We want to add a pair of large tailor's shears to the range, for dressmakers and small upholstery shops that cut cloth, cover fabric and pattern paper on a table all day. Plan on 120,000 pairs a year. Cutters want the cloth to stay low, so the lower blade should be able to slide along the table top. Shut, the shears must be no longer than 340 mm to fit the usual tool rolls, and they should weigh under 450 g.

I'd like at least 130 mm of cutting edge and an opening of at least 60 degrees. The holes should take a 20 mm thumb and three fingers side by side, say 55 by 20 mm. In normal work people squeeze with about 40 N. That should give at least 100 N on the cloth 30 mm from the pivot, and 20 N at the tips. Now and then someone squeezes with 150 N, in thick cloth or with the shears already shut, and nothing may stay bent.

They have to keep cutting cleanly from throat to tip without folding the cloth. Aim for 10,000 cuts before the tension needs attention, and let the owner reset it with an ordinary tool. Closing them empty should take no more than 8 N at the grips. They'll live in damp workrooms and sweaty hands, so they mustn't rust or rub shabby where the halves meet.

The designer's answer:

**What the hand and the cloth ask for**

The tips set the length of the handles. With the tips about 167 mm from the pivot, 20 N there from a 40 N squeeze needs a lever of 167 × 20 / 40 = 84 mm. I put the middle of the grips 94 mm behind the pivot, which gives 40 × 94 / 167 = 22.5 N.

To cut 30 mm from the pivot the shears must open about 49 degrees. The line between thumb and fingers then passes about 85 mm from the pivot, and the cloth gets 40 × 85 / 30 = 113 N.

The 150 N squeeze sets the strength. It puts 150 × 94 = 14.1 N·m into each half. In a cut at 30 mm the cloth pushes back with 425 N, so the pivot carries up to 425 + 150 = 575 N.

**Keeping the cloth near the table**

Straight, symmetrical handles would put the whole finger loop below the pivot line. With a loop 40 mm deep, it would hang 26.5 mm under the lower blade's back even when shut. I bend both handles towards the thumb instead. The loop's underside is then level with the blade's back at the root, 13.5 mm below the pivot.

The bend doesn't cure everything, because the loop still drops as the hand opens.

**Steel where it cuts, zinc where it is held**

A half forged in one piece needs no joint. But its bent ring must be finished all round, and a piece some 300 mm long must stay straight through hardening, 240,000 times a year. I split each half into a flat steel blade and a cast handle.

Moulded nylon handles would be lighter. I estimate a peak of 127 MPa at the thumb handle's neck under 150 N, and plain nylon gives way near 80 MPa. Zinc yields at about 220 MPa, and hot-chamber die casting gives the curved grips directly.

**Holding the blade without loose rivets**

Rivets would add four pieces a pair and show on the outside. Each handle instead has two cast studs, 22 mm apart, inside a pocket for the blade's 18 mm tang. They swell into 6 mm holes when staked and spread into countersinks.

The front stud is round and sets the blade lengthwise. The rear one is relieved to a diamond, so small errors in hole spacing don't stop assembly. It sits 1 mm off the middle, so the blade fits one way up only. Four ribs, each crushed by 0.04 mm as the tang goes in, aim the blade.

If the ribs carried nothing, the rear stud of the finger handle would take 150 × 104 / 22 = 709 N. That is about 31 MPa over its 22.6 mm².

**Edges that meet all the way down**

Two flat blades would rub over their whole faces and could gape at the tips. Behind a land at the edge, 0.5 mm wide at its two ends and about 2 mm at most between them, each inner face falls away by 0.5 degrees. Only the edges and the flat tangs touch.

Each free blade is bowed 0.5 mm towards its mate and is drawn as it lies when pressed straight. I estimate 2 N between the edges at the tips and 7 N near the throat, to be tested.

One blade serves both halves, turned over. It is 3 mm thick, in 420 stainless at about 53 HRC. A 60 degree cutting bevel leaves a sturdy edge, and a 10 degree bevel above it thins the blade.

**A pivot that can be reset but doesn't drift**

A plain rivet can't be reset. A screw that is also the bearing lets the moving half rub on its thread and turn it. I use a domed post, pressed by a knurl into the thumb block, with a smooth 6.9 mm shank through both 7 mm blade holes.

The post is tapped M5 from its end. Around the thread its section is 17.8 mm², so 575 N gives 32 MPa of shear. It stops 0.5 mm short of the finger casting, so the screw draws the halves together and not the post against the casting.

A disc spring under the screw's head keeps the tension as the joint wears. The screw is run home and backed off 15 degrees, which is 0.8 × 15 / 360 = 0.03 mm. The spring then presses with an estimated 60 N, and goes solid before a heavy cut can lever the blades far apart. The finger half rubs on a nylon washer, with a steel washer between nylon and spring.

**Where the squeeze ends**

A spur on the thumb ring lands on the finger loop's straight bar as the tips overlap by 1.5 mm. It sits 92.5 to 99.5 mm behind the pivot, in line with the hand, so a squeeze on shut shears passes straight across and not through the blades.

**Making the pieces**

- **Blades:** blanked from 3.5 mm strip, bowed, drilled and countersunk, hardened, then ground. The blank carries 0.8 mm of stock along the edge, and its corners are rounded.
- **Handles:** cast, buffed, copper plated and lacquered. Block walls have 3 degrees of draft, the grips are rounded to draw both ways, and the solid webs are at most 8.2 mm thick.
- **Post:** cold-headed from 7 mm wire in 23MnB4, then knurled, tapped, hardened, ground on the shank and nickel plated. Its 13.5 mm head is just under twice the wire.
- **Head washer:** pierced, coined and blanked from brass strip.
- **Bought:** M5 nylon washer, ISO 7089 M5 washer, DIN 2093 C 10 disc spring, and ISO 7380 M5x10 screw with thread lock.

**Putting a pair together**

1. Seat a blade in each handle and stake the studs.
2. Put the brass washer on the post and press the post into the thumb block.
3. Oil the tangs, shank and washers, and lay the halves together.
4. From the finger side fit the nylon washer, steel washer, disc spring and screw.
5. Run the screw home, back it off 15 degrees, and test on cloth from throat to tip.

**Check against the brief**

- **Length, at most 340 mm:** met, about 305 mm.
- **Mass, under 450 g:** met, about 370 g.
- **Edge, at least 130 mm:** met, about 152 mm.
- **Opening, at least 60 degrees:** met. The thumb shank meets the other blade's back at 121.5 degrees.
- **Hand room, 20 mm for the thumb and 55 × 20 mm for three fingers:** met. The thumb hole is about 36 × 23 mm and the finger loop about 68 × 24 mm.
- **Force on the cloth, at least 100 N at 30 mm and 20 N at the tips:** not shown yet. Before friction it is 113 N and 22.5 N. At the grips that leaves friction 40 − 100 × 30 / 85 = 4.7 N and 40 − 20 × 167 / 94 = 4.5 N, less than the 8 N allowed for closing empty. If the pairs measured take more than 4.5 N, the handles must be longer, as the spring's share is only about 1 N.
- **150 N without lasting bend:** to be tested. The estimated 127 MPa is below yield, but above zinc's fatigue limit of about 48 MPa, so the necks won't stand it at every stroke. At 40 N I estimate 34 MPa.
- **Lower blade sliding on the table:** missed when open. Shut, the loop is level with the blade's back. At 28 degrees it drops so far that, on one flat surface, the lower blade tilts about 13 degrees and the pivot stands nearly 40 mm up. As drawn, the cutter must keep the hand beyond the table's edge or accept the lift. Before release both grips must swing further up, and the finger block's heel and the tang in it must be cut back, with the rear stud moved clear of the cut, until the lower blade stays on the table out to the 49 degrees of a cut at 30 mm. The model doesn't have any of these changes yet. A mock-up must show whether the cutter's wrist will follow.
- **Clean cutting:** to be tested. The bow has to be gauged and trued by hand after hardening, which is a burden at 240,000 blades. The time it takes must be worked out before release, and if it's too long, a press must do the truing.
- **10,000 cuts between settings:** to be tested. I estimate 48 N left in the spring after 0.12 mm of wear.
- **Resetting with an ordinary tool:** met, with a 3 mm hexagon key. The thread lock still has to be chosen, of a kind that grips again after turning.
- **Closing empty, at most 8 N:** to be tested. The joint's share is about 0.15 × 60 N × 12 mm / 94 mm = 1 N when oiled, and the edges add to it.
- **Rust and rubbing:** corrosion is to be tested. The disc spring is only blackened, which won't keep rust off, so it must become stainless; the model doesn't have that yet. In the sliding plane the steel stands 0.2 mm proud of the nearest zinc, so the coating doesn't rub there. But at the stop coated zinc lands on coated zinc, and how long the finish lasts there is also to be tested. If it wears through, the spur needs a nylon pad.

design.py (build123d, millimetres) builds the pieces and their assembly, and ends with product, the parts list, where each made piece names the folder of its shop programs. Its other words: bodies: what moves as one, the first standing still; joins: how the copies of a body hold; joints: a tree, each at 0 in the pose drawn; holds_by: the pair that keeps a setting, or hand, or load; lifted: off the floor for this move; stops: copies that meet at the end of a range; order: each copy with the way it comes from, and how far; show: about six seconds of the product at work; set: formed after fitting; yearly: how many are made in a year; spec: the ratings, loads, sizes and flows of such a product.

FILE: design.py
"""Bent-handle tailor's shears: two stamped blades staked into die-cast handles, on a pivot post with a tension screw."""
import math
from itertools import accumulate, pairwise

from build123d import *


# Blades and handles are built as they lie when shut: the pivot is the z axis, and the blades slide on z = 0 and point to -x.
OPEN = 28
WIDE_OPEN = 121.5  # the thumb shank meets the back of the finger blade
LEAN_X, LEAN_Y, PIVOT_Z = -2.16, 1.87, 9.62

# Blade, the same for both halves
BLADE_T = 3
# A free blade is bowed toward the other. Levered by the flat tangs, the ride, the two press each other straight,
# with 2 N (tips) to 7 N where their edges cross. They are drawn straight at every opening, as they sit when shut
BOW = 0.5
LAND_W, RELIEF_ANGLE = 0.5, 0.5  # behind a land at the edge the inner face is ground away, 0.2 at the back, so that only edges and ride touch
TIP_X, TIP_W, TIP_R = -167, 3.5, 1
TIP_OVERLAP = 1.5  # of the two edges when shut
HALF_W = 13.5  # of the blade's root and of the blocks
FRONT_X = -14  # front of the blocks
EDGE_KNEE, BACK_KNEE, SWEEP_R = (-47, 12), (-120, -9), 800  # edge and back are two straights with an arc between
EDGE_STOCK = 0.8  # the edge is ground back so far from the blank's sheared rim; shut, it lies inside the other blade's back
EDGE_ANGLE = 60
BEVEL_ANGLE, BEVEL_W, BEVEL_END_X = 10, 10.5, -15.5
TANG_W, TANG_END_X, TANG_R, TANG_ROOT_R = 18, 19, 8, 1.5
PIVOT_D = 7
STUDS = [(-10, 0), (12, 1)]  # one is off the middle, so that a blade fits one way up only
STUD_D, STUD_SINK_D, STUD_ROOT = 6, 7.4, 0.4  # hole, its countersink, and its chamfer over the stud's root
SEAT_PLAY = 0.4  # of the pocket round the tang, and the radius in its corners
SHOULDER_X = FRONT_X - SEAT_PLAY
EDGE = [(SHOULDER_X, HALF_W - EDGE_STOCK), EDGE_KNEE, (TIP_X, TIP_OVERLAP / 2)]
BLANK_OUTLINE = [  # x, y, corner radius
    *((x, y + EDGE_STOCK, r) for (x, y), r in zip(EDGE, (TIP_R, SWEEP_R, 1.5 * TIP_R))), (TIP_X, TIP_OVERLAP / 2 - TIP_W, 2 * TIP_R),
    (*BACK_KNEE, SWEEP_R), (SHOULDER_X, -HALF_W, TIP_R), (SHOULDER_X, -TANG_W / 2, TANG_ROOT_R), (TANG_END_X, -TANG_W / 2, TANG_R),
    (TANG_END_X, TANG_W / 2, TANG_R), (SHOULDER_X, TANG_W / 2, TANG_ROOT_R)]

# Blocks
BLOCK_H, BLOCK_CORNER_R, BLOCK_EDGE_R = 6.5, 1, 0.5
FACE_Z = 0.6  # inner face of a block, and the parting of its die
FOOT_L, FOOT_W = 3, 2.5
RIDE = 0.2  # the steel stands so far above the feet and the studs
DRAFT = 3
THUMB_REAR = [(24, -HALF_W), (31, 6), (26, HALF_W)]
FINGER_REAR = [(28.5, -HALF_W), (35, -3), (19, HALF_W)]
SHANK_GAP = 1.2  # between the thumb shank and the finger block
THUMB_NECK_R, FINGER_NECK_R, STEP_R = 5, 3, 1  # blends from block to grip: round each neck, and under the thumb shank
# Four ribs in the pocket's walls grip the tang's sides: they aim the blade, and carry the hand's torque together with the studs
RIB_L, RIB_PITCH, RIB_BITE, RIB_LEAD = 6, 17, 0.04, 0.3
STUD_CAST_D, STUD_DRAFT = 5.7, 1  # staking swells a stud to the wall of its hole
# The front stud is round, and sets the blade lengthwise. The rear one is a diamond pin: four flats leave two lands across the blade,
# and room along it for 0.4 either way in the distance of the holes
DIAMOND_RELIEF, DIAMOND_ANGLE = 0.6, 30

# Grips. Each is a flat web that runs from the block to the front of the opening, and a ring round the rest of it.
# root: x, y and height of the web at the block. web, front: x, y and width of the rounding, along the outside and the opening.
# ring: x, y outside; x, y inside; height above the parting; place of the crown between outside (0) and inside (1).
THUMB_GRIP = dict(
    root=(30, 11, 4.5),
    web=[(67, 62, 4), (55, 51, 4.5), (43.5, 38.5, 4.5), (33, 25, 4), (23, 12.5, 3), (22, 5.5, 1.5), (26.5, 1.5, 1.5), (33, 5.5, 3),
         (40.5, 15.5, 4), (49, 26.5, 4), (61, 35.5, 4), (75, 38.5, 4)],
    front=[(77, 59.5, 3.5), (75.5, 53, 4), (79.5, 46.5, 3.5)],
    ring=[(88, 37.5, 89, 44, 4.5, 0.6), (100, 36.5, 99.5, 44, 4.5, 0.6), (111.5, 39, 108, 46, 4.5, 0.55), (118, 45, 111.5, 50, 4, 0.5),
          (119, 54.5, 112, 55.5, 3.5, 0.5), (113.5, 64.5, 108.5, 61, 3, 0.5), (103, 72.5, 101, 66, 3, 0.5), (90.5, 74, 91.5, 67.5, 3, 0.5),
          (79, 70.5, 82.5, 65, 3.5, 0.5)])
BAR_Y = 26.5  # the straight side of the finger loop, on which the spur lands
FOLD_FROM, FOLD_TO, FOLD_ANGLE = (35.5, 4.5), (136.5, 14.5), 11  # beyond this line the finger loop's parting slopes up with its bar
FINGER_GRIP = dict(
    root=(33, -13, 4.5),
    web=[(51, 23, 3), (42.5, 15, 2.5), (*FOLD_FROM, 1.5), (30.5, -5, 1.2), (27.5, -13, 1.5), (29.5, -18, 1.5), (35, -17.5, 1.5),
         (39, -12, 3), (45, -6, 4), (53, -3.5, 4), (64, -5, 3.5)],
    front=[(60.5, 10.5, 4), (65.5, 4, 3.5)],
    ring=[(75, -8.5, 76, -0.5, 4, 0.5), (87, -12, 88, -3.5, 4, 0.5), (99, -HALF_W, 99, -4, 4, 0.5), (112, -11, 110, -2, 4, 0.5),
          (123.5, -4.5, 119.5, 2, 4, 0.5), (132, 5.5, 126, 8.5, 4, 0.5), (*FOLD_TO, 128.5, 13.5, 4, 0.5), (137.5, 18.5, 128.5, 15.5, 4, 0.5),
          (134, 21, 127, 17.5, 4.5, 0.45), (123.5, 25, 121, 19.5, 6.5, 0.4), (110, BAR_Y, 110, 20, 8.5, 0.35),
          (97, BAR_Y, 97, 20, 9, 0.35), (84, BAR_Y, 84, 20, 9, 0.35), (71, BAR_Y, 71, 20, 8.5, 0.35), (60, 26, 62.5, 16, 8.5, 0.35)],
    fold=FOLD_ANGLE)
UNDERSIDE = 4  # the grips are no deeper than this below the parting
WEB_T = 8.2  # the webs are solid, and so thick at most: under a high top they are shallower
LAND = 0.16  # share of the ring's width that is flat on top
SLOPE = 0.06  # share of the rounding that is a straight slope, for draft
SPUR = [(BAR_Y, 92.5, 99.5, 3), (30, 89.5, 101.5, 3.2), (34, 83.5, 105, 4), (37.5, 76, 109.5, 5.4), (41, 68, 113, 7.2)]

# Pivot. The domed post is pressed into the thumb block by its knurl; the finger half turns on its plain shank. From the far side
# a screw with thread lock draws the halves together, over a disc spring and a nylon washer. Ride, shank and washers are oiled.
HEAD_D, HEAD_RIM, HEAD_H, HEAD_R = 13.5, 1.5, 3, 0.5
SHANK_D, UNDER_HEAD_R, POST_CHAMFER = PIVOT_D - 0.1, 0.3, 0.3
KNURL_D, KNURL_HOLE_D, KNURL_Z = 7.2, 7.1, BLADE_T + 0.6  # straight knurl before rolling, its hole, and where it starts
THREAD_D, PITCH, THREAD_L, BORE_L = 5, 0.8, 7.8, 9.2  # M5 to ISO 261, in the post
WASHER_D, WASHER_BORE, WASHER_T = 19, 7.7, 0.8
SERRATIONS, SERRATION_L, SERRATION_R, SERRATION_DEPTH = 60, 2.4, 0.8, 0.05  # fine rays that run out from under the head
CLEAR_D, POST_ROOM_D, POST_ROOM_H = 5.5, 7.6, 0.5  # in the finger block: the screw's hole, and room past the post's end
THRUST_D, THRUST_BORE, THRUST_T = 10, 5.3, 1  # nylon washer M5, and the ISO 7089 M5 washer that keeps the spring's rim off it
THRUST_SEAT_D, THRUST_Z = THRUST_D + 2 * SEAT_PLAY, BLOCK_H - 2 * THRUST_T  # both lie sunk in the finger block
DISC_D, DISC_BORE, DISC_T, DISC_FREE_H = 10, 5.2, 0.25, 0.55  # disc spring DIN 2093 C 10, which may be pressed flat
# The screw is run home and backed off 15 degrees. The spring then presses with 60 N (still 48 after 0.12 of wear),
# and is solid before a heavy cut can lever the edges apart.
DISC_H = DISC_T + 0.03
SCREW_L, SCREW_HEAD_D, SCREW_HEAD_H, SCREW_RIM, SOCKET_AF, SOCKET_DEPTH = 10, 9.5, 2.75, 0.4, 3, 2  # ISO 7380 M5x10
BORE_D = THREAD_D - PITCH
HEAD_Z = BLOCK_H + WASHER_T

FLIP = Rot(180, 0, 0)


def rounded_outline(corners):
    """A face from corners x, y, radius."""
    with BuildSketch(mode=Mode.PRIVATE) as outline:
        Polygon(*[c[:2] for c in corners], align=None)
        for x, y, radius in sorted(corners, key=lambda c: c[2]):
            fillet(outline.vertices().sort_by_distance((x, y, 0))[0], radius)
    return outline.sketch


def cutting_edge(end_x=BEVEL_END_X):
    """The line of the edge, from the end of the bevels out past the tip."""
    root, knee, tip = (Vector(p) for p in EDGE)
    start = root + (knee - root) * ((end_x - root.X) / (knee.X - root.X))
    with BuildLine(mode=Mode.PRIVATE) as edge:
        FilletPolyline(start, knee, tip + (tip - knee).normalized() * BEVEL_W, radius=SWEEP_R)
    return edge.wire()


def relief_plane():
    """The inner face ahead of the ride: it falls away toward the back from the line between the edge's heel and its tip."""
    heel, tip = (Vector(p) - (0, LAND_W) for p in (cutting_edge() @ 0, EDGE[-1]))
    up = Vector(0, 0, 1).rotate(Axis(heel, tip - heel), RELIEF_ANGLE)
    return Plane(heel, x_dir=Vector(0, 1, 0).cross(up), z_dir=up)


def make_blade():
    edge = cutting_edge()
    with BuildPart() as blade:
        with BuildSketch():
            add(rounded_outline(BLANK_OUTLINE))
            Circle(PIVOT_D / 2, mode=Mode.SUBTRACT)
        extrude(amount=BLADE_T)
        for face, sink_d in ((FLIP, STUD_SINK_D), (Pos(0, 0, BLADE_T), STUD_D + 2 * STUD_ROOT)):
            with Locations(*STUDS), Locations(face):
                CounterSinkHole(STUD_D / 2, sink_d / 2, BLADE_T, counter_sink_angle=90)
        with Locations(relief_plane()):
            Box(-TIP_X, 4 * HALF_W, BLADE_T, align=(Align.MAX, Align.CENTER, Align.MAX), mode=Mode.SUBTRACT)
        # The steep cutting bevel, and the wide bevel above it
        across = Plane(edge @ 0, x_dir=Vector(0, 0, 1).cross(edge % 0), z_dir=edge % 0)
        for angle, inward, z in ((EDGE_ANGLE, 0, 0), (BEVEL_ANGLE, BEVEL_W, BLADE_T)):
            with BuildSketch(across):
                with Locations(Pos(inward, z) * Rot(0, 0, angle)):
                    Rectangle(3 * BEVEL_W, BLADE_T, align=(Align.CENTER, Align.MIN))
            sweep(path=edge, mode=Mode.SUBTRACT)
    return blade.part


def run(points):
    """Distance of each point along the line through them, seen from above."""
    return [0, *accumulate(math.hypot(b.X - a.X, b.Y - a.Y) for a, b in zip(points, points[1:]))]


def heading(before, point, after):
    """Direction of the arc through three points, at the middle one."""
    return sum((step / step.length**2 for step in (point - before, after - point)), Vector())


def grip_skin(root, web, front, ring, side, fold=0):
    """The faces of a grip above (side 1) or below (-1) its parting, lofted through contours from the parting to the crown."""
    height = lambda h, thickness=math.inf: h if side > 0 else -min(h, UNDERSIDE, thickness - h)
    parting = lambda p: max(0, (Vector(FOLD_TO) - FOLD_FROM).normalized().cross(p - FOLD_FROM).Z) * math.tan(math.radians(fold))
    outside, inside = [Vector(r[:2]) for r in ring], [Vector(r[2:4]) for r in ring]
    crown = [(a + b) / 2 + Vector(0, 0, height(r[4])) for a, b, r in zip(outside, inside, ring)]
    # The web's top is the plane through the root and both ends of the crown
    base = Vector(*root[:2], height(root[2], WEB_T))
    crown[0].Z, crown[-1].Z = height(ring[0][4], WEB_T), height(ring[-1][4], WEB_T)
    normal = (crown[0] - base).cross(crown[-1] - base)
    rise = lambda way: -(way.X * normal.X + way.Y * normal.Y) / normal.Z

    def contour(rows, near, far, shares, hand, turn):
        """One closed line round the outside (hand 1) or the opening (-1), turn degrees up the rounding: the web's stretches, then the ring."""
        up = math.sin(math.radians(turn))
        inward = (1 - SLOPE) * (1 - math.cos(math.radians(turn))) + SLOPE * up
        lifted = lambda p, top: Vector(p.X, p.Y, (top.Z + rise(p - top)) * up + parting(p) * (1 - up))
        line = [near[-1], *(Vector(r[:2]) for r in rows), near[0]]
        on_web = [lifted(p + Vector(0, 0, hand).cross(b - a).normalized() * r[2] * inward, base) for a, p, b, r in zip(line, line[1:], line[2:], rows)]
        on_ring = [lifted(a + (b - a) * (share - LAND / 2) * inward, top) for a, b, share, top in zip(near, far, shares, crown)]
        path = [*on_ring[-2:], *on_web, *on_ring[:2]]
        way = lambda k, on: (lifted(path[k + 1] + heading(*path[k:k + 3]) * on, base) - path[k + 1]).normalized() * on
        ends = [0, *(k for k, p in enumerate(line) if p == Vector(FOLD_FROM)), len(line) - 1]
        ring_ways = [w * (run(on_ring[end])[1] / run(crown[end])[1]) for w, end in ((way(ends[-1], 1), slice(2)), (way(0, 1), slice(-2, None)))]
        return Wire([*(Edge.make_spline(path[a + 1:b + 2], [way(a, 1), way(b, -1)], parameters=run(line[a:b + 1]), scale=False) for a, b in pairwise(ends)),
                     Edge.make_spline(on_ring, ring_ways, parameters=run(crown), scale=False)])

    turns = range(0, 91, 15)
    outer = [contour(web, outside, inside, [r[5] for r in ring], 1, turn) for turn in turns]
    inner = [contour(front, inside, outside, [1 - r[5] for r in ring], -1, turn) for turn in turns]
    (*web_out, ring_out), (web_in, ring_in) = outer[-1].edges(), inner[-1].edges()
    web_top = Face(Wire([*web_out, Edge.make_line(web_out[-1] @ 1, web_in @ 1), web_in, Edge.make_line(web_in @ 0, web_out[0] @ 0)]))
    return [*Shell.make_loft(outer).faces(), *Shell.make_loft(inner).faces(), web_top, Face.make_surface_from_curves(ring_out, ring_in)]


def grip(rows):
    return Solid(Shell(grip_skin(**rows, side=1) + grip_skin(**rows, side=-1)))


def stud(staked, diamond):
    """A cast-on stud, from its root up: swelled in the blade's hole and spread in its countersink, or as cast with the same volume"""
    foot_d = (STUD_D if staked else STUD_CAST_D) + 2 * STUD_ROOT
    head_r = STUD_SINK_D / 2 - RIDE
    with BuildPart(mode=Mode.PRIVATE) as body:
        with BuildSketch():
            Circle(foot_d / 2)
            if diamond:
                for angle in (-DIAMOND_ANGLE, DIAMOND_ANGLE):
                    Rectangle(foot_d - 2 * DIAMOND_RELIEF, 2 * foot_d, rotation=angle, mode=Mode.INTERSECT)
        extrude(amount=STUD_ROOT, taper=45)
        shank = body.faces().sort_by(Axis.Z)[-1]
        if staked:
            extrude(shank, BLADE_T - STUD_ROOT - RIDE)
            with Locations((0, 0, BLADE_T - RIDE)):
                Cone(STUD_D / 2, head_r, head_r - STUD_D / 2, align=(Align.CENTER, Align.CENTER, Align.MAX))
        else:
            extrude(shank, (stud(True, diamond).volume - body.part.volume) / shank.area, taper=STUD_DRAFT)
    return body.part


def block(rear, staked):
    """A block with the seat of its blade, above the sliding plane."""
    inner, floor = Plane.XY.offset(FACE_Z), Plane.XY.offset(BLADE_T)
    seat_y = TANG_W / 2 + SEAT_PLAY
    with BuildPart(mode=Mode.PRIVATE) as body:
        with BuildSketch(inner):
            add(rounded_outline([(*p, BLOCK_CORNER_R) for p in [(FRONT_X, HALF_W), (FRONT_X, -HALF_W), *rear]]))
        extrude(amount=BLOCK_H - FACE_Z, taper=DRAFT)
        fillet(body.faces().sort_by(Axis.Z)[-1].edges(), BLOCK_EDGE_R)
        # Feet at the front corners
        with BuildSketch(inner):
            with Locations((FRONT_X + FOOT_L / 2, 0)), GridLocations(0, 2 * HALF_W - FOOT_W, 1, 2):
                RectangleRounded(FOOT_L, FOOT_W, BLOCK_CORNER_R)
        extrude(amount=RIDE - FACE_Z, taper=DRAFT)
        # Pocket for the tang, open to the front
        wall = [(TANG_END_X + SEAT_PLAY, seat_y, TANG_R), (FRONT_X + TANG_ROOT_R, seat_y, TANG_ROOT_R), (FRONT_X - 2 * TANG_ROOT_R, seat_y + 2 * TANG_ROOT_R, 1)]
        with BuildPart(mode=Mode.SUBTRACT) as pocket:
            with BuildSketch(floor):
                add(rounded_outline([*wall, *((x, -y, r) for x, y, r in reversed(wall))]))
            extrude(amount=-BLOCK_H, taper=-DRAFT)
            fillet(pocket.faces().sort_by(Axis.Z)[-1].edges(), SEAT_PLAY)
        # Ribs, with a lead-in for the tang
        with BuildPart() as ribs:
            with BuildSketch(floor):
                with GridLocations(RIB_PITCH, TANG_W + 2 * (BLOCK_CORNER_R - RIB_BITE), 2, 2):
                    RectangleRounded(RIB_L, 2 * BLOCK_CORNER_R, SEAT_PLAY)
            extrude(amount=FACE_Z - BLADE_T)
            chamfer(ribs.edges().group_by(Axis.Z)[0], RIB_LEAD)
        for place, diamond in zip(STUDS, (False, True)):
            with Locations(Pos(*place, BLADE_T) * FLIP):
                add(stud(staked, diamond))
    return body.part


def make_thumb_handle(staked=True):
    with BuildPart() as handle:
        with Locations((0, 0, FACE_Z)):
            add(grip(THUMB_GRIP))
        add(block(THUMB_REAR, staked))
        fillet([e for e in handle.edges(Select.NEW) if e.center().Z > FACE_Z + RIDE], THUMB_NECK_R)
        # The shank's lower half stops short of the finger block
        a, b = (Vector(*p, FACE_Z) for p in FINGER_REAR[1:])
        with BuildPart(mode=Mode.SUBTRACT) as room:
            with BuildSketch(Plane((a + b) / 2, x_dir=b - a, z_dir=(0, 0, 1))):
                with Locations((0, -SHANK_GAP)):
                    Rectangle(3 * HALF_W, HALF_W / 2, align=(Align.CENTER, Align.MIN))
            extrude(amount=-BLOCK_H, taper=-DRAFT)
            fillet(room.edges().sort_by_distance((a + b) / 2 + Vector(SHANK_GAP, SHANK_GAP))[0], STEP_R)
        # Stop spur
        for y, x0, x1, thickness in SPUR:
            with BuildSketch(Plane.XZ.offset(-y)):
                with Locations(((x0 + x1) / 2, FACE_Z)):
                    SlotOverall(x1 - x0, thickness)
        loft()
        # Seat of the post's knurl
        Hole(KNURL_HOLE_D / 2)
    return handle.part


def make_finger_handle(staked=True):
    parting = Plane.XY.offset(-FACE_Z)
    with BuildPart() as handle:
        with Locations(parting):
            add(grip(FINGER_GRIP))
        with Locations(FLIP):
            add(block([(x, -y) for x, y in reversed(FINGER_REAR)], staked))
        fillet(handle.edges(Select.NEW), FINGER_NECK_R)
        # The heel is flat, and flush with the block's side
        with BuildSketch(parting):
            with Locations((FINGER_GRIP["root"][0], -HALF_W)):
                Rectangle(2 * HALF_W, HALF_W, align=(Align.CENTER, Align.MAX))
        extrude(amount=BLOCK_H, both=True, taper=-DRAFT, mode=Mode.SUBTRACT)
        # The screw's hole, the room for the post's end and the seat of the washers
        for d, z, depth in ((CLEAR_D, BLADE_T, -BLOCK_H), (POST_ROOM_D, BLADE_T + POST_ROOM_H, POST_ROOM_H), (THRUST_SEAT_D, THRUST_Z, -BLOCK_H)):
            with BuildSketch(Plane.XY.offset(-z)):
                Circle(d / 2)
            extrude(amount=depth, taper=-DRAFT, mode=Mode.SUBTRACT)
        fillet(handle.edges().filter_by(GeomType.CIRCLE).sort_by_distance((0, THRUST_SEAT_D / 2, -THRUST_Z))[0], SEAT_PLAY)
    return handle.part


def post_section(shank_d=SHANK_D):
    """Half of the post's section along its axis, before it is tapped."""
    shank, knurl, bore, end = shank_d / 2, KNURL_D / 2, BORE_D / 2, -BLADE_T
    with BuildSketch(mode=Mode.PRIVATE) as section:
        with BuildLine():
            Polyline((0, HEAD_Z + HEAD_H), (0, end + BORE_L + 0.6 * bore), (bore, end + BORE_L), (bore, end), (shank - POST_CHAMFER, end),
                     (shank, end + POST_CHAMFER), (shank, KNURL_Z - POST_CHAMFER), (knurl, KNURL_Z), (knurl, HEAD_Z),
                     (HEAD_D / 2, HEAD_Z), (HEAD_D / 2, HEAD_Z + HEAD_RIM))
            TangentArc((0, HEAD_Z + HEAD_H), (HEAD_D / 2, HEAD_Z + HEAD_RIM), tangent=(1, 0))
        make_face()
        fillet(section.vertices().group_by(Axis.X)[-1], HEAD_R)
        fillet(section.vertices().sort_by_distance((knurl, HEAD_Z, 0))[0], UNDER_HEAD_R)
    return section.sketch


def make_pivot_post():
    with BuildPart() as post:
        with BuildSketch(Plane.XZ):
            add(post_section())
        revolve()
        with Locations((0, 0, -BLADE_T)):
            Hole(THREAD_D / 2, THREAD_L)
    return post.part


def flat_ring(outside, bore, thickness):
    with BuildPart(mode=Mode.PRIVATE) as washer:
        with BuildSketch():
            Circle(outside / 2)
            Circle(bore / 2, mode=Mode.SUBTRACT)
        extrude(amount=thickness)
    return washer.part


def make_head_washer():
    run_out = math.degrees(math.atan(SERRATION_DEPTH / SERRATION_L))
    with BuildPart() as washer:
        add(flat_ring(WASHER_D, WASHER_BORE, WASHER_T))
        with PolarLocations(HEAD_D / 2 - HEAD_R, SERRATIONS), Locations(Pos(0, 0, WASHER_T + SERRATION_R - SERRATION_DEPTH) * Rot(0, 90 - run_out, 0)):
            Cylinder(SERRATION_R, 2 * SERRATION_L, align=(Align.CENTER, Align.CENTER, Align.MIN), rotation=(0, 0, 180), mode=Mode.SUBTRACT)
    return washer.part


def make_plain_washer():
    return flat_ring(THRUST_D, THRUST_BORE, THRUST_T)


def make_thrust_washer():
    return flat_ring(THRUST_D, THRUST_BORE, THRUST_T)


def make_disc_spring():
    with BuildPart() as spring:
        with BuildSketch(Plane.XZ):
            Polygon((DISC_D / 2, 0), (DISC_D / 2, DISC_T), (DISC_BORE / 2, DISC_H), (DISC_BORE / 2, DISC_H - DISC_T), align=None)
        revolve()
    return spring.part

def make_pivot_screw():
    with BuildPart() as screw:
        with BuildSketch(Plane.XZ):
            with BuildLine():
                Polyline((SOCKET_AF * 2 / 3, SCREW_HEAD_H), (0, SCREW_HEAD_H), (0, -SCREW_L), (THREAD_D / 2, -SCREW_L), (THREAD_D / 2, 0),
                         (SCREW_HEAD_D / 2, 0), (SCREW_HEAD_D / 2, SCREW_RIM))
                RadiusArc((SOCKET_AF * 2 / 3, SCREW_HEAD_H), (SCREW_HEAD_D / 2, SCREW_RIM), THREAD_D)
            make_face()
        revolve()
        with BuildSketch(Plane.XY.offset(SCREW_HEAD_H)):
            RegularPolygon(SOCKET_AF / 2, 6, major_radius=False)
        extrude(amount=-SOCKET_DEPTH, mode=Mode.SUBTRACT)
    return screw.part


FINGER_HALF = Pos(0, 0, PIVOT_Z) * Rot(LEAN_X, LEAN_Y, 0)

THUMB_HALF = FINGER_HALF * Rot(0, 0, OPEN)
PIVOT, UP = FINGER_HALF.position, Plane(FINGER_HALF).z_dir

if __name__ == "__main__":
    blade = make_blade()
    assembly = Compound(children=[
        FINGER_HALF * make_finger_handle(),  # Finger handle-1
        FINGER_HALF * FLIP * blade,  # Blade-1
        THUMB_HALF * make_thumb_handle(),  # Thumb handle-1
        THUMB_HALF * blade,  # Blade-2
        THUMB_HALF * Pos(0, 0, BLOCK_H) * make_head_washer(),  # Head washer-1
        THUMB_HALF * make_pivot_post(),  # Pivot post-1
        FINGER_HALF * FLIP * Pos(0, 0, THRUST_Z) * make_thrust_washer(),  # Thrust washer-1
        THUMB_HALF * FLIP * Pos(0, 0, THRUST_Z + THRUST_T) * make_plain_washer(),  # Plain washer-1
        THUMB_HALF * FLIP * Pos(0, 0, BLOCK_H) * make_disc_spring(),  # Disc spring-1
        THUMB_HALF * FLIP * Pos(0, 0, BLOCK_H + DISC_H) * make_pivot_screw(),  # Pivot screw, thread lock-1
    ])

product = {
    "name": "Tailor's shears, 12 inch",
    "yearly": 120000,
    "pieces": {
        "Blade": {"folder": "blade", "material": "stainless steel 420", "finish": "stainless steel"},
        "Thumb handle": {"folder": "thumb_handle", "material": "zinc", "finish": "copper", "set": True},
        "Finger handle": {"folder": "finger_handle", "material": "zinc", "finish": "copper", "set": True},
        "Pivot post": {"folder": "pivot_post", "material": "bolt steel 23MnB4", "finish": "nickel",
                       "threads": [{"male": False, "d": THREAD_D, "pitch": PITCH, "from": [0, 0, -BLADE_T], "to": [0, 0, THREAD_L - BLADE_T]}]},
        "Head washer": {"folder": "head_washer", "material": "brass C260", "finish": "brass"},
        "Thrust washer": {"bought": "NYLON M5"},
        "Plain washer": {"bought": "ISO7089 M5"},
        "Disc spring": {"bought": f"disc spring DIN 2093 C 10, {DISC_D} x {DISC_BORE} x {DISC_T}, {DISC_FREE_H} high when free",
                        "material": "spring steel", "finish": "blackened steel", "grams": 0.1},
        "Pivot screw, thread lock": {"bought": "ISO7380 M5x10", "finish": "zinc steel"},
    },
    "bodies": {  # washers and spring are captive on the screw, and go with their half by friction alone
        "finger half": ["Finger handle-1", "Blade-1", "Thrust washer-1"],
        "thumb half": ["Thumb handle-1", "Blade-2", "Head washer-1", "Pivot post-1", "Plain washer-1", "Disc spring-1", "Pivot screw, thread lock-1"],
    },
    "joins": [["Finger handle-1", "Blade-1", "stake"], ["Thumb handle-1", "Blade-2", "stake"], ["Pivot post-1", "Thumb handle-1", "press"]],
    "joints": [{"name": "open", "type": "hinge", "on": "finger half", "moves": "thumb half", "at": PIVOT, "axis": UP,
                "range": [-OPEN, WIDE_OPEN - OPEN], "lifted": True,
                "holds_by": ["Blade-1", "Blade-2"]}],  # the disc spring presses them together
    "stops": [{"joint": "open", "at": -OPEN, "between": ["Thumb handle-1", "Finger handle-1"]},
              {"joint": "open", "at": WIDE_OPEN - OPEN, "between": ["Thumb handle-1", "Blade-1"]}],
    "order": [
        {"put": ["Finger handle-1"]},
        {"put": ["Blade-1"], "from": UP, "travel": 20},
        {"group": "thumb half", "steps": [
            {"put": ["Thumb handle-1"]},
            {"put": ["Blade-2"], "from": -UP, "travel": 20},
            {"put": ["Head washer-1"], "from": UP, "travel": 15},
            {"put": ["Pivot post-1"], "from": UP, "travel": 20}]},
        {"put": ["@thumb half"], "from": UP, "travel": 25},
        {"put": ["Thrust washer-1"], "from": -UP, "travel": 15},
        {"put": ["Plain washer-1"], "from": -UP, "travel": 15},
        {"put": ["Disc spring-1"], "from": -UP, "travel": 15},
        {"put": ["Pivot screw, thread lock-1"], "from": -UP, "travel": 20},
    ],
    "show": [{"move": {"open": -OPEN}, "seconds": 1}, {"move": {"open": 36}, "seconds": 1.3}, {"move": {"open": -OPEN}, "seconds": 1.3},
             {"move": {"open": 5}, "seconds": 0.8}, {"move": {"open": -OPEN}, "seconds": 0.8}, {"move": {"open": 0}, "seconds": 0.8}],
    "spec": {"size": [305, None, None], "grams": 370, "loads": [{"joint": "open", "newtons": 150}]},
}
